We've been invited to bid on a framework tender from a group of city sports departments. They want a table-top table tennis ball launcher for schools and youth clubs, so that one coach can keep a player busy. Plan on 4,000 a year. It stands on the end of a standard 2,740 x 1,525 mm table and plays to the far half. It carries at least 100 balls of the 40+ type (40.0 to 40.6 mm, 2.7 g). The player sets ball speed and feed rate from a small control away from the machine. Feed should go from 15 to 55 balls a minute. They want 70 km/h at any feed rate and 100 km/h for slow drills, with topspin, backspin and sidespin both ways. Aim must reach 10° to each side, 15° down and 25° up, set without tools.

It gets put away in a cupboard, so keep it within 350 x 350 mm and 600 mm high in any position, and under 3 kg without balls, cables and supply. Halls range from bone dry to damp. The tender fixes the power: a plug-in 12 V DC supply, 600 mA (7.2 W), with a 5.5 x 2.1 mm barrel plug. A jam must not burn anything out. A caretaker must be able to change whatever wears against the balls with a cross-head screwdriver.

Price decides half the points, so aim for a making cost under €85, supply included. We have our own assembly hall and test bench. Around us are the usual sporting-goods suppliers: sheet metal, die casting, plastics and rubber moulders, wire and spring works, turning and milling shops, extruders, foam and textile converters, powder coaters, board assemblers and an importer of motors.

---

**How high the muzzle must be**

I start with the flattest shot. At 100 km/h a ball crosses 2.74 m in 0.1 s and drops only 50 mm, so it flies almost straight. To pass the 152.5 mm net halfway and still land on the table, it must start about 300 mm up. I put the bore at 419 mm, which leaves room to aim short of the end line.

The balls can be stored above the head or below it. A hundred balls fill about 5.6 litres. Over a 350 mm square plan with a sloping floor that is some 75 mm of hopper, above a head that needs its own room to tilt. It could fit under 600 mm. But it would still need a driven wheel to stir and meter the balls, and it would put the store on top of a narrow foot. I keep the balls low and push a queue of them up a column. The store is an ABS bucket 207 mm high with a welded wire basket up to 338 mm. Carrying the bucket's wall up instead would weigh about the same and need a mould some 130 mm deeper.

The recoil is small: 0.0027 kg x 31 m/s = 0.084 N s, which would move the machine, 2.3 kg without its control box, at 0.04 m/s. A 1.5 mm rubber pad under the foot holds it.

**One wheel at twice the speed**

Two driven wheels would throw the ball at rim speed and could also throw it without spin. They need a second motor and a second speed control, and the cost aim rules that out. I use one wheel above the bore and a fixed rubber block below it. The ball rolls on the block and leaves at half the rim speed, always spinning. Turning the head about the bore picks the kind of spin.

For 100 km/h the rim must run at 55.6 m/s: 55.6 / (π x 0.056) = 316 rev/s, or 19,000 rpm on a 56 mm wheel. I choose a size 365 motor wound for 30,000 rpm at 12 V and run it up to 23,000. Half of that rim speed is 121 km/h; with some slip I expect about 113.

One such shot takes 2.2 J, counting spin. The tyre's tread alone, 9 g at 63 m/s, stores 18 J, so the wheel supplies the shot and the motor tops it up. Tyre and rim come to about 1.2 x 10⁻⁵ kg m². Reaching 2,400 rad/s in 18 s takes 1.6 mN m, against 2 mN m rated. That slow start is the price of the small supply; air drag and friction will lengthen it and must still be added to the sum.

The tread passes 37 mm above the block, so a 40 mm ball is squeezed by 3 mm. The motor's own bearings carry that squeeze. The hub is therefore dished round the motor's nose, which puts the front bearing inside the rim, over the nip. I estimate 95 MPa in the 2.3 mm spindle, still to be tested. The hub is glass-filled nylon with the tyre moulded on. It sits on a brass shaft with a 1:5 taper, because play in a plain bore would shake at this speed.

**One ball at a time out of a heap**

A dished floor leads into a 14° chute, and a wheel with three fingers pushes balls from there into the column. Three close-wound springs on the wheel stir the heap and bend aside where a ball is wedged. At 26 rpm the fingers pass 78 times a minute. I expect four in five to bring a ball, so about 62 a minute.

A bought gearmotor in line with the wheel would push the whole queue some 30 mm forward. Instead the size 370 motor lies beside the wheel, and three flat gear stages of 10:44, 10:52 and 10:96 give 220:1. Back panel, gears and their cap together take only 23.5 mm of depth behind the wheel. The three large gears are PBT. Nylon ones could grow by 1% in a damp hall, and the middle mesh, the tightest, would bind: 0.24 mm of tip clearance - 24.8 mm x 1% = -0.01 mm. The largest gear varies most with warmth and moulding, so the last mesh has deeper roots and thinner teeth. The small motor pinion is acetal.

Ten balls weigh 0.26 N. At a radius of 39 mm that is only 0.01 N m, so friction in the column sets the load: I estimate up to 0.08 N m for clean balls and 0.3 for sticky ones at the worst moment. The drive gives 0.28 N m continuously and 1.1 stalled. A resettable fuse cuts in between the two.

**Aiming by hand**

Motors for aiming would cost more than the throwing drive, so all three axes are set by hand.

- **Pan:** a sprung pin drops into grooves at 0 and 12° each way.
- **Tilt:** a brass knob clamps the tube anywhere from 18° down to 30° up. A hand torque of 0.1 N m on its M4 thread gives about 125 N. At 14 mm radius, with two faces and a friction of 0.2, that holds 0.7 N m. The head's weight asks for 0.3 kg x 9.81 x 54 mm = 0.16.
- **Roll:** the two head shells close round the tube as a plain bearing with four notches. The pin's 4 N on 30° flanks, with a friction of 0.3, holds 0.10 N m at 24.3 mm. Two sponge pads add to it. Lying on its side, with its centre taken 25 mm off the bore, the head asks for 0.3 kg x 9.81 x 25 mm = 0.07.

Pivot guide and tube are glass-filled nylon, since they carry the clamp and the screws. The three M4 nuts are moulded into the tube, so none can fall into the ball's way.

**What moulding asks of the shapes**

At 4,000 a year the housings, gears and guides repay injection moulds. Ribs have 0.6° of draft and most outer walls 1°, with walls of about 2 to 3 mm. The bucket widens upward, so it leaves its mould in a straight pull, with side slides for the two bolt bosses and their holes. The queue's cover is clear polycarbonate: a coach can see a jam, and its snaps survive bending. The only turned pieces are the tilt knob and the wheel shaft.

**Sharing 600 mA**

A step-down converter feeds the throwing motor and a regulator the feed motor. From 0.55 A in total, the throwing motor is turned down, so the feed keeps its voltage. Each motor has a resettable fuse; the throwing motor's is glued to its can, so that heat trips it too. A DIN cable joins the control box to the column's back. From there two wires run down to the feed motor and a coiled lead goes round the outside to the head, with slack for about a turn each way.

**Putting it together and taking it apart**

Gears go onto the shaft and posts of the feed plate, then the cap with its motor, then the pickup wheel. Upper guide, pivot guide and top cap follow, then the clear cover and the finished head. The basket hooks on in front and snaps in behind, and the column is clamped in the bucket by two wing nuts. Four long screws open the head and expose wheel and block. To reach the fingers, the column is lifted out and head and cover come off.

**Against the brief**

- **Balls:** met, about 120.
- **Feed, 15 to 55 a minute:** to be tested; I expect from under 15 to about 62.
- **Speed:** to be tested. I expect 113 km/h at slow feed and about 80 at the fastest.
- **Spins:** met, with four notches; how firmly the two sidespin ones hold is to be tested. It cannot throw a ball without spin.
- **Aim:** met, with 12° to each side, 18° down and 30° up, all set by hand.
- **Far half of the table:** to be tested; the bore is high enough for the flattest shot.
- **Separate control:** not shown yet. The box has its own cable, but only some 0.3 m is drawn, and a player at the far end is 2.74 m away. Its length and voltage loss must be settled before release.
- **Size:** met. It is 317 mm wide over the basket, 273 deep with the plug in, and 531 high with the muzzle fully up.
- **Mass:** met on my estimate of 2.56 kg (head 0.3, column 0.8, bucket and basket 1.2, control box 0.26).
- **Supply:** the barrel plug is met; the current is to be tested, with the limit set at 0.55 A, 6.6 W.
- **Damp halls:** met for the fit of the gears. PBT grows by about 0.1%, so the middle mesh keeps 0.24 mm - 24.8 mm x 0.1% = 0.22 mm of tip clearance. The strength and wear of the three PBT gears are to be tested. The roll bearing is open: the nylon tube has 0.3 mm of play on 48.6 mm in its ABS shells, which 0.6% of swelling would use up. Its growth must be worked out, and the bore widened to suit.
- **Jams:** to be tested. A fuse protects the feed motor. For a blocked throwing motor the current limit alone isn't enough: with the feed switched off, 6.6 W less about 1 W lost in the electronics leaves 5.6 W of heat, or 1.6 A through 2.2 ohm. The fuse on its can holds 1.1 A and opens at 2.2 A when cool. With the can at 60 °C I take a third off both, which leaves 0.7 and 1.5 A, so a wheel blocked like this opens it. At the fastest feed about 4.7 W are left for throwing, and at 80 km/h the motor gives back 6.5 V, so it takes 0.6 A: (6.5 V + 0.6 A x 2.2 ohm) x 0.6 A = 4.7 W. A wheel blocked at that feed draws √(4.7 W / 2.2 ohm) = 1.46 A, just short of opening the fuse at 60 °C, so it must first heat the can further. These margins are small. Tests must show that this size passes the 18 s start and long play at the fastest feed, yet opens on a blocked wheel, or find a better one.
- **Screwdriver service:** met for block, fingers and stirring springs, which come off with the pickup wheel behind one screw. The throwing wheel's taper rises 0.1 a side, so at a friction of 0.2 it sticks; a means to press it off isn't in the model yet. The small wire spring that lets balls through singly is glued into the tube, so the two are changed together.
- **Cost:** not costed; the €85 stays open until parts, assembly and the moulds' share are priced. One throwing motor, hand-set axes, no added ball bearings and screws straight into moulded bosses serve it.

The weakest spot is the intake. A ball can be pinched between a finger and the intake's edge. Near the slowest feed I estimate this about once per load of balls, and more often with sticky ones. A springy lip on the cover steers half-entered balls in or out, but only a prototype will show whether that is enough.

design.py (build123d, millimetres) builds the pieces and their assembly, and ends with product, the parts list, where each made piece names the folder of its shop programs. Its other words: bodies: what moves as one, the first standing still; joins: how the copies of a body hold; joints: a tree, each at 0 in the pose drawn; after: joints that move first; holds_by: the pair that keeps a setting, or hand, or load; loose: taken away before the rest moves; stops: copies that meet at the end of a range; couples: gears, screws, belts and cables; followers: pushed along until they touch; springs: their two ends; cables: drawn only; order: each copy with the way it comes from, and how far; show: about six seconds of the product at work; comes_out: pulls right out; beside: lies by the product; tube: a soft hose that may be pinched shut; bends: pressed aside as the other moves; yearly: how many are made in a year; spec: the ratings, loads, sizes and flows of such a product; drives: what moves each axis; tools: tool points with their payload. Part 1 of 3:

FILE: design.py
"""Table tennis ball launcher: bucket, basket, feed column, throwing head and control box."""
import functools
import math

from build123d import *


# Column pieces are drawn from the front: x to the right, y the height, z the depth forward of the column's back.
# Outlines are lists of corners (u, v, radius), counter-clockwise; one corner alone is a circle.
DRAFT, RIB_DRAFT = 1.0, 0.6
BALL_D, CHANNEL, BORE_R = 40, 20.75, 21.75  # ITTF 40+ ball; half the width of its way at the root of the column's ribs, and in the head
BALL_Z = 32  # depth of the rising queue
FEED_Y, BORE_Y = 72, 419  # heights of the pickup wheel and of the muzzle
PAN_Z, TILT_Z = 68, 94  # depths of the pan and tilt axes
TURN_R = 42  # the queue's turn into the head
PAN_DETENT, TILT_DOWN, TILT_UP = 12, -18, 30
PILOT, CLEAR, BOSS_D = 2.4, 3.2, 6.0  # for 2.9 tapping screws (#4)

# Bucket
PAD_T, BUCKET_T, FOOT_T, RIM_Z, LIP_W = 1.5, 3, 2, 207, 9
FOOT = [(82.5, -150, 20), (127.5, 6, 12)]
FOOT_DRAFT, STEP_Z, BOWL_BACK, BOWL_BACK_R, CREASE_R = 1.2, 148, 16, 14, 6
# height, half width at the back, half width at the front, front, front radius, lean of the wall
BOWL = [(RIM_Z, 138.5, 130, -181, 26, 0), (157, 134, 119.5, -178.5, 27, 10), (108, 116, 106, -175, 29, 18), (77, 93, 90, -165.5, 32, 42), (63, 68, 68, -148, 36, 64)]
FUNNEL_Y, CHUTE_SLOPE, CHUTE_END, CHUTE_LIFT = -90, 14, -38.5, 2.3  # the floor
FUNNEL = [(6, 40), (75, 72), (110, 79), (170, 86)]  # (radius, height) of the dished floor
GUTTER_Y, GUTTER_Z = -146, 61  # keeps the wall thin where floor and bowl meet
SPRUE_AT, SPRUE_TOP = (0, -100), 29
BOLT_X, BOLT_Z, SEAT_Y, SEAT_W = 108, 167, 12, 12  # the column's mounting
TAB_W, TAB_T, SIDE_TAB_Y, HOOK_L, RING_PLAY, SIDE_PLAY = 14, 2.4, -89.5, 4.3, 0.3, 1  # the basket's front hook, rear latch and side tabs
LATCH_L, LATCH_SLOT, LATCH_RAMP = 38, 2.4, 9  # two slots free the latch from the back wall

# Basket
RING_D, MID_RING_D, UPRIGHT_D = 4, 3, 2
BASKET_LOW, BASKET_MID, BASKET_TOP = RIM_Z + RING_D / 2, 276.5, 335.5
BASKET_RIM = [(156, -211, 8), (156.5, 30, 10)]
DIP_X, DIP_Z, DIP_R = 143, 300, 155
FRONT_PITCH, BACK_PITCH, SIDE_COUNT = (29.5, 31.3), (26.6, 30), 7  # at the bottom and at the top ring
WELD_SET, BUTT_GAP = 0.28, 0.1  # how far an upright sinks into a ring as it is welded
SIDE_TWIST = (0.29, -0.16)  # the side walls twist: so much wider is the middle ring in front and behind
TALL_UPRIGHTS = (130.5, 132.5, 135.5, 138)

# Back panel and clear cover
PANEL_T, WALL_T, WALL_TOP, EDGE_H, EDGE_T, RAIL_TOP = 2.5, 2.2, 37, 8, 2, 10.5
COLUMN_TOP, COLUMN_TOP_X, NECK_Y, NECK_X = 395, 33.8, 213, 41.3
HOOD_X, HOOD_Y = 65, 184
PICKUP_R = 39  # of the balls' way round the wheel
S_BEND = [(PICKUP_R, FEED_Y + 71, 95), (0, FEED_Y + 158, 95)]
WING_X, WING_LOW, WING_T, WING_SLOT = 116, 152, 3, 5.6  # support flange
COVER_T, COVER_FRONT, COVER_CORNER, COVER_GAP = 2, 55.5, 49, 0.3
BLISTER_X, BLISTER_LOW, BLISTER_Z, STRIPPER_Z, EYE_R = -21, FEED_Y + 57, 69, 37.5, 32  # the hood over the feed
INTAKE_LIP = [(59, 9, 4), (59, -29, 58), (19, -52, 1.5), (43, -23, 35), (30, 5, 0)]  # springy; it follows the chute, and steers a ball that is half in into the track or back out
INTAKE = [(-80, -82, 0), (80, -82, 0), (80, 9, 0), *INTAKE_LIP, (5, 5, 0), (5, 52, 6), (-80, 52, 0)]  # about the wheel's axis
CROSS_RIB_TOP, CROSS_RIB_PITCH, CROSS_RIBS, CROSS_RIB_T = 371, 44.5, 4, 1.5
SPINE_W, SPINE_Z = 4, 52.4  # the rib up the middle of the cover
SNAP_YS, SNAP_W, SNAP_BARB = (226, 350), 8, 0.7
HORN_X, HORN_TOP, GUIDE_SCREWS = 30.2, 443, [(side * 27, y) for side in (-1, 1) for y in (403, 437)]  # the panel's head, inside the upper guide
SOCKET_Y, SOCKET_SCREW_X, BOARD_T, SOCKET_STANDOFF = 304, 14.5, 1.6, 3
LEAD_HOLE = (-40, 186)

# Feed train, from the motor to the wheel: module, pinion teeth, wheel teeth
MOTOR_STAGE, YELLOW_STAGE, GREEN_STAGE = (0.7, 10, 44), (0.8, 10, 52), (1, 10, 96)
GEAR_SHIFT, BACKLASH = 0.35, 0.2  # in modules
SWELL_ROOM = 0.25
GATE_SINK_W, GATE_SINK = 2.6, 0.6
GREEN_ANGLE, YELLOW_ANGLE, MOTOR_ANGLE = 130, 106, 98
PLATE_TOP, DECK_Z, DECK_T = 4.5, 21.5, 2
MAIN_LEVEL, GREEN_LEVEL, YELLOW_LEVEL = (6, 11), (12, 15.5), (16.2, 19.2)
SHAFT_D, SHAFT_END, GREEN_POST, YELLOW_POST, RUN, SNUG = 8, 33.5, 4.2, 3.2, 0.2, 0.05
SPIGOT_END, SHAFT_MID = 0.5, 17  # the shaft is cored from both ends: one screw keeps the wheel on, the other draws its root onto the panel
POST_CONE = 10  # the posts' tips seat in the cap without play, and so set the motor's mesh
HUB_D, HUB_FLATS, HUB_WASHER_T = 13, 11, 1
PILLARS, PLATE_BOSS = [(-54, 21), (-18, 66)], (-50.5, -18.5)
FEED_MOTOR_D, FEED_MOTOR_L, FEED_MOTOR_BOSS, FEED_MOTOR_PITCH, FEED_SPINDLE = 24.4, 30.8, 6.4, 17, 2  # size 370 can motor
CUP_END = 64
WHEEL_R, WHEEL_Z, WHEEL_T, WHEEL_HUB_R, ARM_W, ARM_RIB_H = 49, 25, 2.5, 17, 14, 2.5  # pickup wheel
FINGER_D, FINGER_H, FINGER_T, FINGER_FLOOR = 19, 8, 1.8, 1.3
STIR_R, STIR_D, STIR_WIRE, STIR_GRIP, STIR_LENGTHS = 24, 9, 1.1, 0.15, (104, 92, 80)  # close-wound stirring springs
STIR_HOLD, STIR_NOSE = 4, 2
WHEEL_PHASE = math.degrees(math.acos(PICKUP_R / (WHEEL_R + BALL_D / 2)))

# The coiled lead, and where control box and supply lie
COIL_D, COIL_PITCH, LEAD_D = 9.6, 4.4, 2.8
COIL_WAY = [(-89, -22, 301), (-76, -46, 283), (-42, -72, 276), (-2, -79, 285), (21, -77, 311), (35, -75, 351)]
BOX_AT, SUPPLY_AT = (0, 205), (-85, 150)

# Upper guide and top cap
GUIDE_TOP, GUIDE_X, GUIDE_FRONT, GUIDE_BACK, GUIDE_SEAT, LEG_X, LEG_LOW = 448, 34.2, 56, 3.2, 2.5, 28.5, 383.3
SHELF_Z, SHELF_BACK, CAP_TOP, CAP_T, LUG_X, LUG_T, LUG_YS = 389, 58.5, 486, 2, 37.8, 2.5, (-8, -46)
PIN_D, PAN_DETENT_R = 4.5, 14.5
DETENT_D, DETENT_L, DETENT_FLOOR, DETENT_FLAT, DETENT_FLANK, DETENT_DEPTH = 5.2, 9.6, 2.6, 0.4, 30, 1
DETENT_COIL, DETENT_WIRE, DETENT_FITTED, DETENT_FREE, DETENT_GRIP = 3, 0.4, 8, 10.3, 0.04

# Pivot guide, discharge tube and head: z runs forward from the tilt axis
YOKE_X, YOKE_Y, YOKE_T, YOKE_BACK, YOKE_FRONT, NOSE_R = 29.3, 25.5, 2.4, -29.5, -9, 7.5
THROAT_FLARE, TONGUE_W, TONGUE_END, LIP_BACK, RIM_LEAD = 1.4, 8, 1, 0, 1  # the ball's way over the pan and tilt joints
EAR_X, EAR_Y, NUT_FACE, NUT_H, KNOB_R, PIVOT_D = 26.8, 9, 22.2, 3.2, 14, 6.6
POINTER_ANGLE, POINTER_L, POINTER_T, POINTER_TOP, TICKS = 42, 17.5, 1.5, 32.2, 7
KNOB_D, KNOB_L, KNOB_NECK_D, KNOB_NECK, KNOB_CHAMFER = 14, 8, 9, 1.5, 0.5
STUD_D, STUD_PITCH, STUD_L, RELIEF_D, RELIEF_W = 4, 0.7, 7, 3, 1.5
TUBE_R, TUBE_BACK, TUBE_FRONT, FLANGE_R, FLANGE_T, JOURNAL = 24.3, 6, 32, 27, 2.4, (11.6, 21.6)
BRAKE_W, BRAKE_L, BRAKE_T, BRAKE_SEAT = 6, 7, 2, 23  # sponge rubber pads against the roll, squeezed by 30%
ROLL_DETENT_Z = 28.5
GATE_WIRE, GATE_ANGLE, GATE_SEAT, GATE_HOOK = 0.5, 45, 22.3, 1.1
GATE_PATH = [(GATE_SEAT, 14, 2), (21.6, 24, 2), (17.4, 34, 2), (18.4, 36.5, 0)]  # (radius, z, bend) of the discharge spring's free arm
HEAD_T, HEAD_BACK, HEAD_FRONT, HEAD_EDGE = 2.2, 19, 89, 4
HEAD_SIDE = [(28.7, -39, 12), (36.8, 0, 60), (23.7, 80, 8)]
MUZZLE_R, MUZZLE_LIP, MUZZLE_ROUND, MUZZLE_TOP = 22.2, 25, 1.4, 94
SPIN_RING_R, SPIN_RING_TOP, SPIN_PAD_H, SPIN_PAD_TOP = 34.3, 92, 16, 91.2  # a pad on each side runs from the ring out to the head's waist
THROW_Y, THROW_Z, THROW_D, THROW_W, THROW_HUB_D, PINCH = 45, 54, 56, 16, 49, 3  # throwing wheel
DOVETAILS, DOVETAIL_DEPTH, DOVETAIL_NECK, DOVETAIL_ROOT, HOOP_W, HOOP_T, HUB_T = 24, 2.5, 2.8, 4.6, 2.4, 1.2, 2.2  # its hub
BULGE_Y, BULGE_R, BULGE_ROOT, BULGE_X, BULGE_DRAFT, BULGE_KNEE, BULGE_TOE = 48, 26, 24, 49.5, 16, 27, (35.5, 7)
HEAD_SCREWS = [(y, THROW_Z + side * 24) for y in (-29.5, 70) for side in (-1, 1)]
HEAD_SCREW_SEAT = 16
THROW_MOTOR_D, THROW_MOTOR_L, THROW_MOTOR_PITCH, THROW_SPINDLE, THROW_REACH = 27.7, 32.6, 16, 2.3, 11.5  # size 365 can motor
THROW_MOTOR_X = 3  # its front bearing lies inside the wheel's rim, over the nip
COVER_SCREWS, COVER_SEAT, COVER_JOINT, CORES_AT = [(21, THROW_Z - 12), (21, THROW_Z + 12)], 37, 34, (22, THROW_Z)
LEAD_AT, BUSHING_X, BUSHING_D, BUSHING_NECK = (0, 45), 36.5, 7.6, 2.2  # where the coiled lead enters the head; its plug passes the hole
BLOCK_W, BLOCK_L, BLOCK_LOW, BLOCK_TOP, BUSH_Y, BUSH_D, BUSH_L = 26, 36, -36.5, -16, -28.5, 7, 40  # friction block
BLOCK_CREST, BLOCK_CREST_R, BLOCK_FALL = THROW_Z + 2, 100, 6
ARBOR_D, ARBOR_FLAT, ARBOR_FLAT_L, ARBOR_COLLAR, ARBOR_CHAMFER, ARBOR_DRAW = 6, 2.5, 4.5, 8, 0.4, 0.3  # wheel shaft
ARBOR_END, ARBOR_TAPER, ARBOR_NOSE = -17.7, (-12.7, -2.7), 0.8
ARBOR_BORE, ARBOR_TAP, ARBOR_THREAD, ARBOR_TAP_DRILL, ARBOR_DRILL_DEPTH = THROW_SPINDLE - 0.02, 3, 5.5, 2.5, 8.5

# Connector on the column's back, and the control box
SOCKET_BOARD, SOCKET_COVER, SOCKET_COVER_H = (56, 28), (72, 36), 19.5
DIN_D, DIN_BORE, DIN_H = 17, 13.6, 15  # DIN 41524 socket, five pins at 180 degrees
SOCKET_BOARD_TOP = SOCKET_STANDOFF + BOARD_T
LEAD_Z = SOCKET_BOARD_TOP + 2.4
HEADERS = [(24, 6, 0), (22.5, -9.5, -90)]  # JST PH, for the coiled lead and the feed lead
BOX_L, BOX_W, BOX_H, BOX_T, BOX_R, BOX_DRAFT = 100, 66, 53, 2.2, 4, 1.5
BOX_SPLIT, BOX_BAND, BOX_STEP, BOX_BOARD = BOX_H / 2, 8, 0.5, (92, 58)
BOX_SCREWS = [(x, y) for x in (-40, 40) for y in (-23, 23)]
DIALS, DIAL_SWEEP, DIAL_TICKS, DIAL_D, DIAL_H, DIAL_CAP, DIAL_FLUTES = [(-27.5, -7), (27.5, -7)], 300, 11, 20, 22, 3.5, 36
DIN_X, DIN_BLOCK, DIN_AXIS, DIN_WINDOW = 16, (21, 20.5, 16), 10.25, (23, 21)
JACK_X, JACK_BLOCK, JACK_AXIS, JACK_WINDOW = -18, (9, 11, 14.5), 6.5, (13, 13)  # DC-005 jack for a 5.5 x 2.1 plug
JACK_BLADES = [(0, -13.7, 3, 1), (0, -7.7, 3, 1), (-4.7, -10.7, 1, 3)]  # the slots for its three blades, from its face
POT_D, POT_BODY, POT_BUSH_D, POT_BUSH_L, POT_PITCH, POT_SHAFT_L = 16.6, 17, 7, 7, 0.75, 30  # upright 16 mm potentiometer with a switch behind it
POT_ROW, POT_PINS, POT_LUG, POT_NUT_H, WELL_D, WELL_T = 10.5, 5, 7.5, 2.2, 18, 2  # its terminals and lug, and the well in the lid that it is nutted to


# ---------------------------------------------------------------- sketching
def tan(angle):
    return math.tan(math.radians(angle))


def polar(radius, angle, centre=(0, 0)):
    return centre[0] + radius * math.cos(math.radians(angle)), centre[1] + radius * math.sin(math.radians(angle))


def bent(corners, closed=False):
    """A wire of straights and arcs through corners (point, radius)."""
    points, runs = [Vector(p) for p, _ in corners], []
    for i, (p, (_, r)) in enumerate(zip(points, corners)):
        if r <= 0 or not closed and i in (0, len(points) - 1):
            runs.append((p, [], p))
            continue
        a, b = (points[i - 1] - p).normalized(), (points[(i + 1) % len(points)] - p).normalized()
        half = math.radians(a.get_angle(b)) / 2
        start, end = p + a * (r / math.tan(half)), p + b * (r / math.tan(half))
        runs.append((start, [Edge.make_three_point_arc(start, p + (a + b).normalized() * (r / math.sin(half) - r), end)], end))
    edges = []
    for (_, arc, leave), (enter, _, _) in zip(runs, runs[1:] + runs[:closed]):
        edges += arc + ([Edge.make_line(leave, enter)] if (enter - leave).length > 1e-4 else [])
    return Wire(edges)


def shifted(corners, left, closed=True):
    """The same corners moved to the left of their way, which is inward on an outline."""
    points, moved = [Vector(c[0], c[1]) for c in corners], []
    for i, (p, c) in enumerate(zip(points, corners)):
        a, b = (p - points[i - 1]).normalized(), (points[(i + 1) % len(points)] - p).normalized()
        if not closed:
            a, b = b if i == 0 else a, a if i == len(points) - 1 else b
        q = p + Vector(-a.Y - b.Y, a.X + b.X) * (left / (1 + a.dot(b)))
        moved.append((q.X, q.Y, max(c[2] - left * math.copysign(1, a.cross(b).Z), 0.2) if c[2] else 0))
    return moved


def sketch(outline, z=0, inset=0, plane=Plane.XY):
    if len(outline) == 1:
        u, v, r = outline[0]
        return plane * Face(Wire.make_circle(r - inset, Plane((u, v, z))))
    return plane * Face(bent([((u, v, z), r) for u, v, r in shifted(outline, inset)], closed=True))


def both_sides(half):
    return [*half, *((-u, v, r) for u, v, r in reversed(half) if u)]


def oblong(u0, u1, v0, v1, r=0):
    (u0, u1), (v0, v1) = sorted((u0, u1)), sorted((v0, v1))
    return [(u0, v0, r), (u1, v0, r), (u1, v1, r), (u0, v1, r)]


def centred(width, height, r=0, at=(0, 0)):
    return oblong(at[0] - width / 2, at[0] + width / 2, at[1] - height / 2, at[1] + height / 2, r)


def disc(d, at=(0, 0)):
    return [(at[0], at[1], d / 2)]


def half_disc(r, past=0):
    return [(-past, -r, 0), (r, -r, r), (r, r, r), (-past, r, 0)]


def sharp(*points):
    return [(u, v, 0) for u, v in points]


def hexagon(flats, at=(0, 0)):
    return sharp(*(polar(flats / math.sqrt(3), 60 * k, at) for k in range(6)))


def band(path, right, left):
    """The outline of a rib beside a path; both are measured to the left of it."""
    return shifted(path, right, False) + shifted(path, left, False)[::-1]


def hull(circles):
    """The outline of a belt round circles (u, v, radius)."""
    sides = [math.atan2(b[1] - a[1], b[0] - a[0]) - math.acos((a[2] - b[2]) / math.dist(a[:2], b[:2])) for a, b in zip(circles, circles[1:] + circles[:1])]
    wraps = [(sides[i] - sides[i - 1]) % math.tau for i in range(len(circles))]
    return [(*polar(c[2] / math.cos(wrap / 2), math.degrees(side - wrap / 2), c), c[2]) for c, side, wrap in zip(circles, sides, wraps)]


def pad(outline, z0, z1, draft=0, inset=0, plane=Plane.XY, mode=Mode.ADD):
    """An extrusion from z0 to z1 that narrows toward z1 by its draft."""
    if draft < 0:
        z0, z1, draft, inset = z1, z0, -draft, inset + abs(z1 - z0) * tan(draft)
    base, way = sketch(outline, z0, inset, plane), plane.z_dir * math.copysign(1, z1 - z0)
    return extrude(base if base.normal_at().dot(way) > 0 else -base, amount=abs(z1 - z0), taper=draft, mode=mode)


def rib(path, right, left, z0, z1, draft=RIB_DRAFT):
    """A drafted rib beside a path."""
    return loft([sketch(band(path, right, left), z, abs(z - z0) * tan(draft)) for z in (z0, z1)], ruled=True)


def pocket(outline, z0, z1, draft=0, inset=0, plane=Plane.XY):
    return pad(outline, z0, z1, draft, inset, plane, Mode.SUBTRACT)


def pilot(at, mouth, floor, plane=Plane.XY):
    """A cored hole for a 2.9 tapping screw."""
    return pocket(disc(PILOT, at), mouth, floor, RIB_DRAFT, plane=plane)


def trim(outline, z0, z1, draft=0, inset=0, plane=Plane.XY):
    return pad(outline, z0, z1, draft, inset, plane, Mode.INTERSECT)


def turned(profile, plane=Plane.XY, mode=Mode.ADD):
    """A revolve of corners (radius, z) or (radius, z, fillet) about the plane's normal."""
    section = Face(bent([((c[0], 0, c[1]), c[2] if len(c) > 2 else 0) for c in profile], closed=True))
    return revolve(plane * section, Axis(plane.origin, plane.z_dir), mode=mode)


def wire_along(path, d):
    return sweep(Face(Wire.make_circle(d / 2, Plane(path @ 0, z_dir=path % 0))), path)


def teeth(module, count, shift, z=0, deeper=0, thinner=0):
    """An involute gear's outline, 20 degree pressure angle, with a tooth on +x."""
    pitch, base = module * count / 2, module * count / 2 * math.cos(math.radians(20))
    root, tip = pitch + module * (shift - 1.25) - deeper, pitch + module * (shift + 0.95)
    half = (math.pi / 2 + 2 * shift * tan(20) - BACKLASH / 2 - thinner / module) / count + tan(20) - math.radians(20)

    def flank(r, side, k):
        roll = math.acos(min(base / r, 1))
        return Vector(*polar(r, 360 * k / count + side * math.degrees(half - math.tan(roll) + roll)), z)

    low, edges = max(root, base), []
    for k in range(count):
        up, down = ([flank(r, side, k) for r in (low, 0.55 * low + 0.45 * tip, tip)] for side in (-1, 1))
        edges += [Edge.make_three_point_arc(*up), Edge.make_line(up[2], down[2]), Edge.make_three_point_arc(*down[::-1])]
        gap = [down[0], *([flank(root, 1, k), flank(root, -1, k + 1)] if root < low else []), flank(low, -1, k + 1)]
        edges += [Edge.make_line(a, b) for a, b in zip(gap, gap[1:])]
    return Face(Wire(edges))


# ---------------------------------------------------------------- bucket and basket
RIM = both_sides([(BOWL[0][2], BOWL[0][3], BOWL[0][4]), (BOWL[0][1], BOWL_BACK, BOWL_BACK_R)])
BOTTOM_RING = shifted(RIM, RING_D / 2 - LIP_W)
RING_INSIDE = shifted(BOTTOM_RING, RING_D / 2 + RING_PLAY)
# The ring hooks under the rigid front tab and snaps over the springy back one, which gives 6 and so takes a ring 1.5 long or short: face, way outward, height of the lead-in
CATCHES = [(RING_INSIDE[0][1], -1, 1), (RING_INSIDE[1][1], 1, LATCH_RAMP)]
LEDGE_Z = RIM_Z + RING_D + RING_PLAY
LATCH_SLOTS = [oblong(side * TAB_W / 2, side * (TAB_W / 2 + LATCH_SLOT), BOWL_BACK - 2 * BUCKET_T, BOWL_BACK + LIP_W + 1) for side in (-1, 1)]
BOLT_HEAD_Y = SEAT_Y + 3


@functools.cache
def bucket_body(wall):
    """Bowl and foot as one solid; with a wall, the room inside them."""
    with BuildPart() as p:
        rows = []
        for z, back_x, front_x, front, r, lean in BOWL:
            inset, rise = polar(wall, lean)
            back = BOWL_BACK - (RIM_Z - z) * tan(DRAFT) - wall + inset
            rows.append(sketch(both_sides([(front_x, front, r), (back_x, back, BOWL_BACK_R)]), z + rise + (wall > 0 and z == RIM_Z), inset))
        loft(rows)
        back = FOOT[1][1] - wall - 1
        pocket(sharp((back, 0), (40, 0), (40, STEP_Z + wall), (back + STEP_Z * tan(FOOT_DRAFT), STEP_Z + wall)), -160, 160, plane=Plane.YZ)
        pad(both_sides(FOOT), PAD_T, STEP_Z + 20, -FOOT_DRAFT, wall)
        fillet([e for e in p.edges(Select.NEW) if e.center().Y < -20], CREASE_R + wall)
    return p.part


@functools.cache
def under_floor(below):
    """All that lies under the floor: a funnel, a chute to the intake, and a cradle for the column's foot."""
    with BuildPart() as p:
        turned([(FUNNEL[-1][0], -20), (0, -20), (0, FUNNEL[0][1]), *FUNNEL], Plane((0, FUNNEL_Y, -below), x_dir=(0, 1, 0), z_dir=(0, 0, 1)))
        chute = Plane((0, CHUTE_END, FEED_Y + CHUTE_LIFT), x_dir=(0, 0, 1), z_dir=(0, -1, tan(CHUTE_SLOPE)))
        with BuildPart(mode=Mode.SUBTRACT):
            pad(disc(2 * (PICKUP_R + CHANNEL + below)), -40, 150, plane=chute)
            pocket(oblong(-80, 80, CHUTE_END + 10, 40), -40, 160)
        r, top = HOOD_X + 1 + below, FUNNEL[-1][1] + 10
        pocket(sharp((-300, GUTTER_Z), (GUTTER_Y, GUTTER_Z), (GUTTER_Y + 15, top), (-300, top)), -200, 200, inset=-below, plane=Plane.YZ)
        with BuildPart(mode=Mode.SUBTRACT):
            pad(both_sides([(r, FEED_Y - r, r - 1), (r + 2, top, 0)]), -30, 50, plane=Plane.XZ)
            trim(sharp((CHUTE_END - below, 0), (40, 0), (40, top), (CHUTE_END - below - top * tan(2), top)), -80, 80, plane=Plane.YZ)
    return p.part


@functools.cache
def bucket_room():
    with BuildPart() as p:
        add(bucket_body(BUCKET_T))
        add(under_floor(0), mode=Mode.SUBTRACT)
        for side in (-1, 1):  # upright seats for the column's flange
            pocket(sharp((SEAT_Y, STEP_Z), (20, STEP_Z), (20, BOLT_Z + 9), (SEAT_Y, BOLT_Z + 9)), side * BOLT_X - SEAT_W / 2, side * BOLT_X + SEAT_W / 2, plane=Plane.YZ)
    return p.part


@functools.cache
def bucket_outside():
    with BuildPart() as p:
        add(bucket_body(0))
        with BuildPart(mode=Mode.SUBTRACT):  # the hollow inside the foot
            pad(both_sides(FOOT), 0, FUNNEL[-1][1], RIB_DRAFT, FOOT_T)
            add(under_floor(BUCKET_T), mode=Mode.INTERSECT)
        pad(disc(4.4, SPRUE_AT), SPRUE_TOP, PAD_T, 1.5)  # the sprue's stub props the floor
        pad(RIM, RIM_Z - BUCKET_T, RIM_Z, inset=-LIP_W)
        for y, out, ramp in CATCHES:
            tip, top = y + out * HOOK_L, LEDGE_Z + 1 + ramp
            tab = sharp((y - out * (TAB_T + 0.3), RIM_Z - 1), (y, RIM_Z - 1), (y, LEDGE_Z), (tip, LEDGE_Z), (tip, LEDGE_Z + 1), (y - out * 1.4, top), (y - out * TAB_T, top))
            pad(tab[::out], -TAB_W / 2, TAB_W / 2, plane=Plane.YZ)
            pocket(oblong(-TAB_W / 2 - 1, TAB_W / 2 + 1, y, tip + out), RIM_Z - BUCKET_T, RIM_Z)
        for slot in LATCH_SLOTS:
            pocket(slot, RIM_Z, RIM_Z - LATCH_L, RIB_DRAFT)
        (front_x, front, _), (back_x, back, _) = RING_INSIDE[:2]
        tab_x = front_x + (back_x - front_x) * (SIDE_TAB_Y - TAB_W / 2 - front) / (back - front) + RING_PLAY - SIDE_PLAY
        for side in (-1, 1):
            pad(oblong(side * (tab_x - TAB_T), side * tab_x, SIDE_TAB_Y - TAB_W / 2, SIDE_TAB_Y + TAB_W / 2, 0.8), RIM_Z, RIM_Z + RING_D, 3)
            pad(disc(15, (side * BOLT_X, BOLT_Z)), -BOLT_HEAD_Y + 1, -BOLT_HEAD_Y - 3.6, 2, plane=Plane.XZ)
    return p.part


def make_bucket():
    with BuildPart() as p:
        add(bucket_outside())
        add(bucket_room(), mode=Mode.SUBTRACT)
        for side in (-1, 1):
            pocket(hexagon(8.2, (side * BOLT_X, BOLT_Z)), -BOLT_HEAD_Y, -BOLT_HEAD_Y - 4, -RIB_DRAFT, plane=Plane.XZ)  # keeps the bolt from turning
            pocket(disc(5.5, (side * BOLT_X, BOLT_Z)), -BOLT_HEAD_Y, -SEAT_Y, plane=Plane.XZ)
    return p.part


PAD_OUTLINE = shifted(both_sides(FOOT), 0.3)


def make_bucket_pad():
    with BuildPart() as p:
        pad(PAD_OUTLINE, 0, PAD_T)
    return p.part


def basket_level(z):
    """The corners of the basket's wall at height z: it runs straight from the bottom ring to the top one."""
    t = (z - BASKET_LOW) / (BASKET_TOP - BASKET_LOW)
    return [tuple(a + (b - a) * t for a, b in zip(low, top)) for low, top in zip(BOTTOM_RING, both_sides(BASKET_RIM))]


def ring_path(z, d):
    """A ring's corners, from its butt weld at the back round to it again. The top ring dips in front."""
    fore, aft = SIDE_TWIST if z == BASKET_MID else (0, 0)
    corners = zip(shifted(basket_level(z), (RING_D - d) / 2), (fore, aft, -aft, -fore))
    front_right, back_right, back_left, front_left = (((x + shift, y, z), r) for (x, y, r), shift in corners)
    front, back = front_right[0][1], back_right[0][1]
    dip = [((-DIP_X, front, z), 8), ((0, basket_level(DIP_Z)[0][1], DIP_Z), DIP_R), ((DIP_X, front, z), 8)] if z == BASKET_TOP else []
    return [((-BUTT_GAP / 2, back, z), 0), back_left, front_left, *dip, front_right, back_right, ((BUTT_GAP / 2, back, z), 0)]


def make_ring(z, d):
    with BuildPart() as p:
        wire_along(bent(ring_path(z, d)), d)
        with Locations(*(place for _, place in UPRIGHTS)):
            Cylinder(UPRIGHT_D / 2 + 0.01, 300, mode=Mode.SUBTRACT)
    return p.part


def make_bottom_ring():
    return make_ring(BASKET_LOW, RING_D)


def make_middle_ring():
    return make_ring(BASKET_MID, MID_RING_D)


def make_top_ring():
    return make_ring(BASKET_TOP, RING_D)


def upright_between(low, top, along):
    """The place of an upright that lies against the inside of the rings, which run along the given way there."""
    way = (top - low).normalized()
    inward = way.cross(along).normalized()
    return Plane(low + inward * ((RING_D + UPRIGHT_D) / 2 - WELD_SET) - way * 1.6, x_dir=inward, z_dir=way).location


def basket_uprights():
    """(length, place) of every upright: the front ones from the middle out, then corners, sides and back."""
    levels, found = [(basket_level(z), z) for z in (BASKET_LOW, BASKET_TOP)], []
    dip = bent(ring_path(BASKET_TOP, RING_D)[2:7])
    for side in (-1, 1):
        flip = lambda x, y, z: Vector(side * x, y, z)
        for k in range(4):
            low, top = (flip((k + 0.5) * pitch, ring[0][1], z) for pitch, (ring, z) in zip(FRONT_PITCH, levels))
            reach = (dip.closest_points(Edge.make_line(low, top))[0] - low).length
            found.append((round(2 * reach + 6) / 2, upright_between(low, top, Vector(1, 0, 0))))
        tall, arcs = [], [bent([((x, y, z), r) for x, y, r in ring], True).edges().filter_by(GeomType.CIRCLE).group_by(Axis.X)[-2:] for ring, z in levels]
        front, back = zip(*(sorted((group[0] for group in pair), key=lambda e: e.center().Y) for pair in arcs))
        outward = Vector(*polar(1, -45))
        tall.append((*(flip(*(arc.arc_center + outward * arc.radius)) for arc in front), Vector(1, side, 0)))
        ends = [(Vector(f.vertices().sort_by(Axis.X)[-1]), Vector(b.vertices().sort_by(Axis.Y)[0])) for f, b in zip(front, back)]
        for k in range(SIDE_COUNT):
            t = (k + 0.25) / (SIDE_COUNT - 0.5)
            tall.append((*(flip(*(a + (b - a) * t)) for a, b in ends), Vector(0.02, side, 0)))
        for k in range(5):
            tall.append((*(flip((k + 0.5) * pitch, ring[1][1], z) for pitch, (ring, z) in zip(BACK_PITCH, levels)), Vector(-1, 0, 0)))
        for low, top, along in tall:
            found.append((min(length for length in TALL_UPRIGHTS if length > (top - low).length + 1.8), upright_between(low, top, along)))
    return found


UPRIGHTS = basket_uprights()
UPRIGHT_LENGTHS = sorted({length for length, _ in UPRIGHTS})


def make_upright(kind):
    with BuildPart() as p:
        pad(disc(UPRIGHT_D), 0, UPRIGHT_LENGTHS[kind])
    return p.part


def make_clip_washer():
    with BuildPart() as p:
        pad(oblong(-8, 8, -8, 15, 2), 0, 3)
        pocket(disc(5.4), 0, 3)
    return p.part


# ---------------------------------------------------------------- column
BALL_WAY = [(-PICKUP_R, FEED_Y + 3, 0), (-PICKUP_R, FEED_Y - PICKUP_R, PICKUP_R), (PICKUP_R, FEED_Y - PICKUP_R, PICKUP_R), *S_BEND, (0, HORN_TOP + 2, 0)]
COLUMN_LEAN = math.degrees(math.atan2(NECK_X - COLUMN_TOP_X, COLUMN_TOP - NECK_Y))
COVER_INSET = EDGE_T + COVER_GAP
WING_MID = (WING_LOW + HOOD_Y) / 2


def rising_way(start, end=HORN_TOP + 2):
    return [(PICKUP_R, start, 0), *S_BEND, (0, end, 0)]


def column_x(y):
    return NECK_X - (y - NECK_Y) * tan(COLUMN_LEAN)


def guide_lean(height):
    """How far the upper guide's walls have drafted at this height."""
    return (GUIDE_TOP - height) * tan(RIB_DRAFT)


def snap_planes():
    """On the outside of the cover's rim at each snap: u outward, v forward, the normal along the edge."""
    return [Plane((side * (column_x(y) - COVER_INSET), y, 0), x_dir=(side, tan(COLUMN_LEAN), 0), z_dir=(tan(COLUMN_LEAN), -side, 0)) for y in SNAP_YS for side in (-1, 1)]


def over_flange(side):
    """Seen from below, what lies in front of a support flange and of its two gussets."""
    face = WING_T - SEAT_Y
    return sharp(*((side * x, z) for x, z in ((HOOD_X, 0), (BOLT_X - 14, face), (WING_X + 30, face), (WING_X + 30, 0))))[::side]


def make_back_panel():
    with BuildPart() as p:
        pad(both_sides([(HOOD_X, FEED_Y - HOOD_X, HOOD_X), (HOOD_X, HOOD_Y, 0), (NECK_X, NECK_Y, 0), (COLUMN_TOP_X, COLUMN_TOP, 0), (HORN_X, COLUMN_TOP, 0), (HORN_X, HORN_TOP, 2)]), 0, PANEL_T)
        rib(BALL_WAY, -CHANNEL - WALL_T, -CHANNEL, PANEL_T, WALL_TOP)
        rib(rising_way(FEED_Y + 50), CHANNEL, CHANNEL + WALL_T, PANEL_T, WALL_TOP)
        pocket(disc(2 * WHEEL_R + 5, (0, FEED_Y)), WHEEL_Z - 1.5, WALL_TOP, -DRAFT)  # room for the fingers
        with BuildPart():  # the rail behind the queue
            rib(rising_way(FEED_Y + 34, COLUMN_TOP + 2), -0.9, 0.9, PANEL_T, RAIL_TOP)
            pocket(sharp((COLUMN_TOP + 1, 0), (COLUMN_TOP + 5, 0), (COLUMN_TOP + 5, RAIL_TOP + 1), (COLUMN_TOP - 4.5, RAIL_TOP + 1)), -2, 2, plane=Plane.YZ)
        for side in (-1, 1):
            edge = [(side * column_x(y), y, 0) for y in (NECK_Y + 1, COLUMN_TOP + 2)][::side]
            rib(edge, -0.2, EDGE_T, 0, EDGE_H, DRAFT)
            # support flange, set back into the bucket's step
            with BuildPart():
                pad(oblong(side * (HOOD_X - WING_T), side * WING_X, WING_LOW, HOOD_Y), 0, -SEAT_Y, DRAFT)
                pocket(oblong(side * HOOD_X, side * (WING_X + 5), WING_LOW + 2.4, HOOD_Y - 2.4), 0, WING_T - SEAT_Y, DRAFT)
                pocket(over_flange(side), -HOOD_Y, -WING_LOW, plane=Plane.XZ)
            pocket(oblong(side * BOLT_X - WING_SLOT / 2, side * BOLT_X + WING_SLOT / 2, WING_LOW - 5, BOLT_Z + 2.5, WING_SLOT / 2), -SEAT_Y, 0)
            pocket(sharp((COLUMN_TOP, -1), (COLUMN_TOP + 5, -1), (COLUMN_TOP + 5, 19), (COLUMN_TOP - 20 * tan(RIB_DRAFT), 19)), side * HORN_X, side * 50, plane=Plane.YZ)
        pocket(sharp((HORN_TOP, 0), (HORN_TOP + 5, 0), (HORN_TOP + 5, 50), (HORN_TOP - 50 * tan(3), 50)), -50, 50, plane=Plane.YZ)
        for plane in snap_planes():
            pocket(oblong(-COVER_T - 1, 0.1, -1, PANEL_T + 1), -SNAP_W / 2 - 0.5, SNAP_W / 2 + 0.5, plane=plane)
        for (x, y), half in (*((at, 2.6) for at in GUIDE_SCREWS), *(((side * SOCKET_SCREW_X, SOCKET_Y), 0.8) for side in (-1, 1))):  # webs tie the bosses to the channel
            pad(oblong(x, math.copysign(CHANNEL + 1, x), y - half, y + half), PANEL_T, 10, DRAFT)
        for at, behind in (*(((x, y), guide_lean(y)) for x, y in GUIDE_SCREWS), *(((side * SOCKET_SCREW_X, SOCKET_Y), SOCKET_STANDOFF) for side in (-1, 1))):
            pad(disc(BOSS_D + 0.2, at), PANEL_T, 10, DRAFT)
            pad(disc(BOSS_D, at), 0, -behind)
            pilot(at, -behind, 8.5)
        for x, y in (*PILLARS, PLATE_BOSS):
            pocket(disc(CLEAR, (x, FEED_Y + y)), 0, PANEL_T)
        pocket(disc(SHAFT_D + 0.2, (0, FEED_Y)), 0, PANEL_T)  # takes the feed plate's spigot
        pocket(disc(8, LEAD_HOLE), 0, PANEL_T)
        saddle = ((BUSHING_NECK - SOCKET_COVER[0]) / 2, SOCKET_Y + HEADERS[0][1])  # holds the coiled lead's bushing in the connector cover's notch
        pad(centred(BUSHING_NECK - 0.3, BUSHING_D - 0.3, at=saddle), 0, BUSHING_D / 2 - LEAD_Z, DRAFT)
    return p.part


@functools.cache
def cover_body(inset):
    """The clear cover's column and hood as one solid, drawn in by inset."""
    with BuildPart() as p:
        back = PANEL_T - 2 * (inset > 0)
        hood = both_sides([(HOOD_X, FEED_Y - HOOD_X, HOOD_X), (HOOD_X, HOOD_Y, 6), (NECK_X - 0.5, NECK_Y, 4)])
        pad(hood, back, BLISTER_Z - inset, DRAFT, inset)
        with BuildPart(mode=Mode.SUBTRACT):  # all of the front is flat but a blister over the feed motor
            pad(centred(200, 500), COVER_FRONT - inset, BLISTER_Z + 1)
            pocket(oblong(-2 * HOOD_X, BLISTER_X, BLISTER_LOW, 2 * NECK_Y, 22), COVER_FRONT - inset, BLISTER_Z + 1, 15, inset)
        rows = []
        for y in (NECK_Y - 6, COLUMN_TOP + 1 + inset):
            x = column_x(y) - COVER_INSET
            section = both_sides([(x, back - inset, 0), (x - 1.2, COVER_CORNER, 7), (0, COVER_FRONT + 1.3, 60)])
            rows.append(sketch(section, -y, inset, Plane.XZ))
        loft(rows, ruled=True)
    return p.part


def cover_openings():
    """The intake with the eye round the stirring springs, and the top edge with a notch that lets the cover come off past the shelf."""
    intake = [(x, FEED_Y + y, r) for x, y, r in INTAKE]
    return [intake, disc(2 * EYE_R, (0, FEED_Y)), oblong(-50, 50, COLUMN_TOP - 0.3, COLUMN_TOP + 20), oblong(-YOKE_X - 0.3, YOKE_X + 0.3, LEG_LOW - 0.3, COLUMN_TOP + 20)]


def make_clear_cover():
    with BuildPart() as p:
        add(cover_body(0))
        add(cover_body(COVER_T), mode=Mode.SUBTRACT)
        with BuildPart():  # cross ribs, which stand clear of the balls, and the spine that the queue runs on
            for k in range(CROSS_RIBS):
                pad(centred(90, CROSS_RIB_T, at=(0, CROSS_RIB_TOP - k * CROSS_RIB_PITCH)), COVER_FRONT, WALL_TOP + 1.5, RIB_DRAFT)
            pocket(disc(2 * CHANNEL + 3, (0, BALL_Z)), -COLUMN_TOP, -NECK_Y, plane=Plane.XZ)
            pad(sharp((NECK_Y - 40, COVER_FRONT), (NECK_Y, SPINE_Z), (CROSS_RIB_TOP, SPINE_Z), (COLUMN_TOP, COVER_FRONT)), -SPINE_W / 2, SPINE_W / 2, plane=Plane.YZ)
            add(cover_body(COVER_T / 2), mode=Mode.INTERSECT)
        with BuildPart():  # the rib that keeps the queue from falling into the wheel
            rib(rising_way(FEED_Y + EYE_R - 8), CHANNEL - 1, CHANNEL + 0.8, COVER_FRONT, STRIPPER_Z)
            pocket(oblong(-HOOD_X, HOOD_X, FEED_Y + WHEEL_R + 5, COLUMN_TOP), 0, COVER_FRONT)
            add(cover_body(COVER_T / 2), mode=Mode.INTERSECT)
        for opening in cover_openings():
            pocket(opening, 0, BLISTER_Z + 1, -RIB_DRAFT)
        for plane in snap_planes():
            leg = sharp((-COVER_T + 0.6, -3), (-0.5, -3), (SNAP_BARB, -0.7), (SNAP_BARB, -0.1), (-0.1, -0.1), (-0.1, PANEL_T + 0.5), (-COVER_T + 0.1, PANEL_T + 0.5), (-COVER_T + 0.1, -2))
            pad(leg, -SNAP_W / 2, SNAP_W / 2, plane=plane)
    return p.part


# ---------------------------------------------------------------- feed, drawn about the wheel's axis
def centres(stage):
    return stage[0] * (stage[1] + stage[2]) / 2


GREEN_AT = polar(centres(GREEN_STAGE), GREEN_ANGLE)
YELLOW_AT = polar(centres(YELLOW_STAGE), YELLOW_ANGLE, GREEN_AT)
MOTOR_AT = polar(centres(MOTOR_STAGE), MOTOR_ANGLE, YELLOW_AT)
FEED_MOTOR_SCREWS = [polar(FEED_MOTOR_PITCH / 2, MOTOR_ANGLE + turn, MOTOR_AT) for turn in (-90, 90)]
DECK_TOP, WHEEL_TOP = DECK_Z + DECK_T, WHEEL_Z + WHEEL_T
POSTS = [(GREEN_AT, GREEN_POST, MAIN_LEVEL[0] - 0.5), (YELLOW_AT, YELLOW_POST, GREEN_LEVEL[0] - 0.5)]  # place, root diameter, seat
CUP_BORE = FEED_MOTOR_D + 0.6
CAP_OUTLINE = hull([(*GREEN_AT, 24.6), (*PILLARS[1], 6.5), (*MOTOR_AT, 16.5), (*YELLOW_AT, 19.2), (*PILLARS[0], 6.5)])


def make_feed_plate():
    with BuildPart() as p:
        pad(hull([(0, 0, 12), (*PILLARS[1], 6), (*YELLOW_AT, 12), (*PILLARS[0], 6), (*PLATE_BOSS, 5)]), PANEL_T, PLATE_TOP)
        pad(disc(SHAFT_D), PANEL_T, SPIGOT_END)
        pad(disc(SHAFT_D), PLATE_TOP, SHAFT_END, RIB_DRAFT)
        for end in (SPIGOT_END, SHAFT_END):
            pilot((0, 0), end, SHAFT_MID)
        for at, d, seat in POSTS:
            pad(disc(d + 1.5, at), PLATE_TOP, seat, DRAFT)
            neck, tip = d / 2 - (DECK_Z - seat) * tan(RIB_DRAFT), DECK_TOP - 0.3
            turned([(0, seat), (d / 2, seat), (neck, DECK_Z), (neck - (tip - DECK_Z) * tan(POST_CONE), tip), (0, tip)], Plane((*at, 0)))
            pocket(disc(d - 1.2, at), PANEL_T, seat - 0.8, DRAFT)
        for at, top in ((PILLARS[0], DECK_Z), (PILLARS[1], DECK_Z), (PLATE_BOSS, GREEN_LEVEL[0])):
            pad(disc(BOSS_D + 0.4, at), PLATE_TOP, top, RIB_DRAFT)
            pilot(at, PANEL_T, PANEL_T + 8.5)
        for at in PILLARS:
            pilot(at, DECK_Z, DECK_Z - 8.5)
    return p.part


def make_feed_cap():
    with BuildPart() as p:
        pad(CAP_OUTLINE, GREEN_LEVEL[0], DECK_TOP, DRAFT)
        pocket(CAP_OUTLINE, GREEN_LEVEL[0], DECK_Z, DRAFT, 1.7)
        pad(disc(CUP_BORE + 4.8, MOTOR_AT), DECK_TOP, CUP_END, RIB_DRAFT)
        pocket(disc(CUP_BORE, MOTOR_AT), DECK_TOP, CUP_END, -RIB_DRAFT)
        pocket(oblong(MOTOR_AT[0] - 3, MOTOR_AT[0] + 3, MOTOR_AT[1], MOTOR_AT[1] + 20), DECK_TOP + FEED_MOTOR_L - 2, CUP_END, -3)  # the leads' way out
        for at, d in ((MOTOR_AT, FEED_MOTOR_BOSS + SNUG), *((at, CLEAR) for at in (*PILLARS, *FEED_MOTOR_SCREWS))):
            pocket(disc(d, at), DECK_Z, DECK_TOP)
        for at, d, seat in POSTS:
            pocket(disc(d, at), DECK_Z, DECK_TOP, POST_CONE, (DECK_Z - seat) * tan(RIB_DRAFT))
    return p.part


def make_cap_plug():
    with BuildPart() as p:
        r = CUP_BORE / 2 + (CUP_END - DECK_TOP) * tan(RIB_DRAFT)  # its soft ring is 0.25 proud of the cup's mouth
        turned([(0, 0), (r - 1.8, 0), (r - 1.9, -4), (r - 0.5, -4), (r + 0.25, -2.4), (r + 0.25, -2), (r - 0.1, -1.6), (r - 0.1, 0), (r + 1.5, 0), (r + 1.5, 1.6, 0.6), (0, 1.6)])
    return p.part


def make_motor_pinion():
    with BuildPart() as p:
        extrude(teeth(MOTOR_STAGE[0], MOTOR_STAGE[1], GEAR_SHIFT, YELLOW_LEVEL[0] - 1), amount=5.5, dir=(0, 0, 1))
        pocket(disc(FEED_SPINDLE - 0.09), 0, DECK_Z)
    return p.part

def make_transfer_gear(pinion, pinion_from, wheel, level, post, top, deeper=0):
    with BuildPart() as p:
        extrude(teeth(pinion[0], pinion[1], GEAR_SHIFT, pinion_from, deeper), amount=level[0] - pinion_from, dir=(0, 0, 1))
        extrude(teeth(wheel[0], wheel[2], -GEAR_SHIFT, level[0]), amount=level[1] - level[0], dir=(0, 0, 1))
        rim, hub = wheel[0] * (wheel[2] / 2 - 1.6) - 1.8, post / 2 + 1.7
        turned([(hub, level[1]), (hub + 0.2, level[0] + 1.8), (rim - 0.2, level[0] + 1.8), (rim, level[1])], mode=Mode.SUBTRACT)
        pad(disc(2 * hub), level[1], top, DRAFT)
        pocket(disc(post + RUN), pinion_from, top, RIB_DRAFT)
        pocket(oblong(0, hub + 1, -GATE_SINK_W / 2, GATE_SINK_W / 2), top, top - GATE_SINK, DRAFT)
    return p.part


def make_yellow_gear():
    return make_transfer_gear(YELLOW_STAGE, GREEN_LEVEL[0] - 0.5, MOTOR_STAGE, YELLOW_LEVEL, YELLOW_POST, DECK_Z - 0.3)


def make_green_gear():
    return make_transfer_gear(GREEN_STAGE, MAIN_LEVEL[0] - 0.5, YELLOW_STAGE, GREEN_LEVEL, GREEN_POST, DECK_Z - 0.3, SWELL_ROOM)


def make_main_gear():
    with BuildPart() as p:
        low, top = MAIN_LEVEL
        extrude(teeth(GREEN_STAGE[0], GREEN_STAGE[2], -GEAR_SHIFT, low, SWELL_ROOM, 2 * SWELL_ROOM * tan(20)), amount=top - low, dir=(0, 0, 1))
        pocket(disc(GREEN_STAGE[0] * GREEN_STAGE[2] - 7.6), low, top - 2.2, 2)
        for k in range(3):
            pad(centred(GREEN_STAGE[0] * GREEN_STAGE[2] - 6, 1.5), top - 2.2, low + 0.4, plane=Plane.XY.rotated((0, 0, 60 * k)))
        pad(disc(HUB_D + 0.6), top, PLATE_TOP, DRAFT)
        pad(disc(HUB_D + 0.5), top, SHAFT_END - 0.5 - GATE_SINK, RIB_DRAFT)
        for side in (-1, 1):  # two flats drive the pickup wheel
            pocket(oblong(-HUB_D, HUB_D, side * HUB_FLATS / 2, side * HUB_D), WHEEL_Z, SHAFT_END, -RIB_DRAFT)
        pocket(disc(SHAFT_D + RUN), PLATE_TOP, SHAFT_END, RIB_DRAFT)
    return p.part


FINGER_AT, FINGER_TOP = (WHEEL_R - FINGER_D / 2, 0), WHEEL_TOP + FINGER_H
FINGER_SEAT = FINGER_TOP - 2.4
LOBES = [Plane.XY.rotated((0, 0, 120 * k)) for k in range(3)]
STIR_AT, STIR_Z = (STIR_R, 0), WHEEL_TOP


def make_pickup_wheel():
    with BuildPart() as p:
        pad(disc(2 * WHEEL_HUB_R), WHEEL_Z, WHEEL_TOP)
        pad(disc(HUB_D + 4.6), WHEEL_TOP, SHAFT_END - 0.3, DRAFT)
        for lobe in LOBES:
            pad(oblong(10, FINGER_AT[0], -ARM_W / 2, ARM_W / 2), WHEEL_Z, WHEEL_TOP, plane=lobe)
            for side in (-1, 1):  # ribs pass the spring on either side
                pad(oblong(HUB_D / 2 - 2, FINGER_AT[0] - FINGER_D / 2 - 0.3, side * (STIR_D / 2 + 0.7), side * ARM_W / 2), WHEEL_TOP, WHEEL_TOP + ARM_RIB_H, DRAFT, plane=lobe)
            pad(disc(FINGER_D, FINGER_AT), WHEEL_Z, WHEEL_TOP, plane=lobe)
            pad(disc(FINGER_D - 2 * FINGER_T - 0.2, FINGER_AT), WHEEL_TOP, WHEEL_TOP + 1, plane=lobe)  # centres the finger
            pad(disc(BOSS_D + 0.2, FINGER_AT), WHEEL_TOP, FINGER_SEAT - FINGER_FLOOR, DRAFT, plane=lobe)
            pilot(FINGER_AT, FINGER_SEAT - FINGER_FLOOR, WHEEL_Z, lobe)
            r = STIR_D / 2 - STIR_WIRE + STIR_GRIP  # a spring's last coils are wound onto this stud, and bite into it
            held, tip = STIR_Z + STIR_HOLD, STIR_Z + STIR_HOLD + STIR_NOSE
            turned([(0, STIR_Z), (r, STIR_Z), (r, held), (r - 0.8, tip), (0, tip)], lobe.shift_origin(lobe.from_local_coords(STIR_AT)))
            pocket(disc(3, STIR_AT), WHEEL_Z, held, DRAFT, plane=lobe)
        with BuildPart(mode=Mode.SUBTRACT):
            pad(disc(HUB_D + 0.35), WHEEL_Z, SHAFT_END, RIB_DRAFT)
            trim(centred(2 * HUB_D, HUB_FLATS + 0.1), WHEEL_Z, SHAFT_END, RIB_DRAFT)
    return p.part


def make_finger():
    """Round, so that it lifts a ball along the channel and never presses it against the inner rib."""
    with BuildPart() as p:
        r, under, floor = FINGER_D / 2, FINGER_TOP - FINGER_T, FINGER_SEAT - FINGER_FLOOR
        turned([(r - FINGER_T, WHEEL_TOP), (r, WHEEL_TOP), (r - 0.15, FINGER_TOP, 3), (3.1, FINGER_TOP), (3, FINGER_SEAT), (CLEAR / 2, FINGER_SEAT), (CLEAR / 2, floor), (4.4, floor), (4.5, under),
                (r - FINGER_T - 0.15, under, 1.2)])
    return p.part


def make_coil(outer, wire, length):
    with BuildPart() as p:
        pad(disc(outer), 0, length)
        pocket(disc(outer - 2 * wire), 0, length)
    return p.part


def make_stirring_spring(kind):
    return make_coil(STIR_D, STIR_WIRE, STIR_LENGTHS[kind])


# ---------------------------------------------------------------- upper guide and top cap, drawn upright
GUIDE_TOP_FRONT = GUIDE_FRONT - (GUIDE_TOP - COLUMN_TOP) * tan(RIB_DRAFT)
GUIDE_PLAN = oblong(-GUIDE_X, GUIDE_X, -GUIDE_TOP_FRONT, GUIDE_BACK, 3)
LUGS = [(side * LUG_X, y) for side in (-1, 1) for y in LUG_YS]
YOKE_TOP, YOKE_LOW = BORE_Y + YOKE_Y, BORE_Y - YOKE_Y
DETENT_TIP = (DETENT_D / 2 - DETENT_FLAT) * tan(DETENT_FLANK)
DETENT_RISE = DETENT_DEPTH - DETENT_FLAT * tan(DETENT_FLANK)  # the blunt tip sits on a groove's flanks
PAN_PIN_TIP = YOKE_TOP - DETENT_RISE
CAP_NOSE_TOP = PAN_PIN_TIP + DETENT_FLOOR + DETENT_FITTED + CAP_T


def make_upper_guide():
    with BuildPart() as p:
        lean = guide_lean(LEG_LOW)
        low = oblong(lean - GUIDE_X, GUIDE_X - lean, -GUIDE_TOP_FRONT - lean, GUIDE_BACK - lean, 3)
        loft([sketch(low, LEG_LOW), sketch(GUIDE_PLAN, GUIDE_TOP)], ruled=True)
        pocket(oblong(2.4 - GUIDE_X, GUIDE_X - 2.4, 2 - GUIDE_TOP_FRONT - lean, lean, 1.2), LEG_LOW, GUIDE_TOP - 2.2, RIB_DRAFT)
        # below the column's top only two legs of the front wall are left
        with BuildPart(mode=Mode.SUBTRACT):
            pad(sharp((-70, LEG_LOW - 1), (5, LEG_LOW - 1), (5, COLUMN_TOP), (-70, COLUMN_TOP)), -50, 50, plane=Plane.YZ)
            pocket(oblong(-LEG_X, LEG_X, -70, -WALL_TOP), COLUMN_TOP, LEG_LOW - 1, DRAFT)
        with BuildPart():  # ribs that turn the queue forward
            for side in (-1, 1):
                pad(oblong(side * 5.8, side * 8.6, 1 - GUIDE_TOP_FRONT, -PANEL_T - 0.5), GUIDE_TOP - 1, LEG_LOW, RIB_DRAFT)
            pocket(disc(2 * TURN_R + BALL_D + 0.4, (-BALL_Z - TURN_R, BORE_Y - TURN_R)), -10, 10, plane=Plane.YZ)
        for side in (-1, 1):  # these carry the panel's channel on to the window, and brace the legs
            pad(oblong(side * (CHANNEL - 0.2), side * (CHANNEL + 2.7), 1 - GUIDE_TOP_FRONT - lean, -WALL_TOP - 0.4), GUIDE_TOP - 1, LEG_LOW, RIB_DRAFT)
        pocket(both_sides([(CHANNEL + 1.2, LEG_LOW - 1, 0), (CHANNEL + 0.5, BORE_Y + 21, 6)]), GUIDE_FRONT - 3.5, GUIDE_FRONT + 1, plane=Plane.XZ)
        # the shelf that carries the pan axis, on a beam between the legs
        with BuildPart():
            pad(both_sides([(8, -PAN_Z - 8, 6), (LEG_X, -PAN_Z + 2, 2), (LEG_X, 1 - GUIDE_FRONT, 0)]), SHELF_Z, SHELF_Z + 2.5)
            pad(oblong(-CHANNEL - 3.6, CHANNEL + 3.6, -SHELF_BACK - 2.4, 1 - GUIDE_FRONT), SHELF_Z, LEG_LOW, DRAFT)
            pocket(oblong(-CHANNEL - 1.2, CHANNEL + 1.2, -SHELF_BACK, 0), SHELF_Z + 2.5, LEG_LOW, -RIB_DRAFT)
        pad(disc(9, (0, -PAN_Z)), SHELF_Z, SHELF_Z - 4, DRAFT)
        pad(disc(9, (0, -PAN_Z)), SHELF_Z + 2.5, YOKE_LOW - 1)
        pocket(disc(PIN_D + 0.35, (0, -PAN_Z)), YOKE_LOW - 1, SHELF_Z - 4, RIB_DRAFT)
        for side in (-1, 1):
            pad(oblong(side * (GUIDE_X - 1), side * (LUG_X + 3.7), LUG_YS[0] + 4, LUG_YS[1] - 4, 0.9), GUIDE_TOP - LUG_T, GUIDE_TOP)
        for at in GUIDE_SCREWS:
            pocket(disc(6.4, at), -GUIDE_BACK, -GUIDE_SEAT, plane=Plane.XZ)
            pocket(disc(CLEAR, at), -GUIDE_BACK, 0, plane=Plane.XZ)
        for x, y in LUGS:
            pad(oblong(x - math.copysign(5, x), x + math.copysign(3, x), y - 3, y + 3, 2.4), GUIDE_TOP - LUG_T, GUIDE_TOP - 9, DRAFT)
            pilot((x, y), GUIDE_TOP, GUIDE_TOP - 7.8)
    return p.part


@functools.cache
def cap_body(inset):
    with BuildPart() as p:
        low = GUIDE_TOP - (inset > 0)
        top = oblong(-29.5, 29.5, 2 - GUIDE_TOP_FRONT, 1, 4)
        loft([sketch(GUIDE_PLAN, low, inset), sketch(top, CAP_TOP - inset, inset)], ruled=True)
        fillet(p.faces().sort_by(Axis.Z)[-1].edges(), 2.8 - inset)
        pad(oblong(-8, 8, -PAN_Z - PAN_DETENT_R - 6, 6 - GUIDE_TOP_FRONT, 4), low, CAP_NOSE_TOP - inset, 2, inset)
    return p.part


def detent_bore(plane):
    """A plunger's bore, from its tip at the plane's origin to the peg that its spring is pressed on."""
    r, seat, peg = (DETENT_D + RUN) / 2, DETENT_FLOOR + DETENT_FITTED, DETENT_COIL / 2 - DETENT_WIRE + DETENT_GRIP
    return turned([(0, 0), (r, 0), (r, DETENT_TIP), (r - (seat - DETENT_TIP) * tan(RIB_DRAFT), seat), (peg, seat), (peg, seat - 1.2), (peg - 0.3, seat - 1.8), (0, seat - 1.8)], plane, Mode.SUBTRACT)
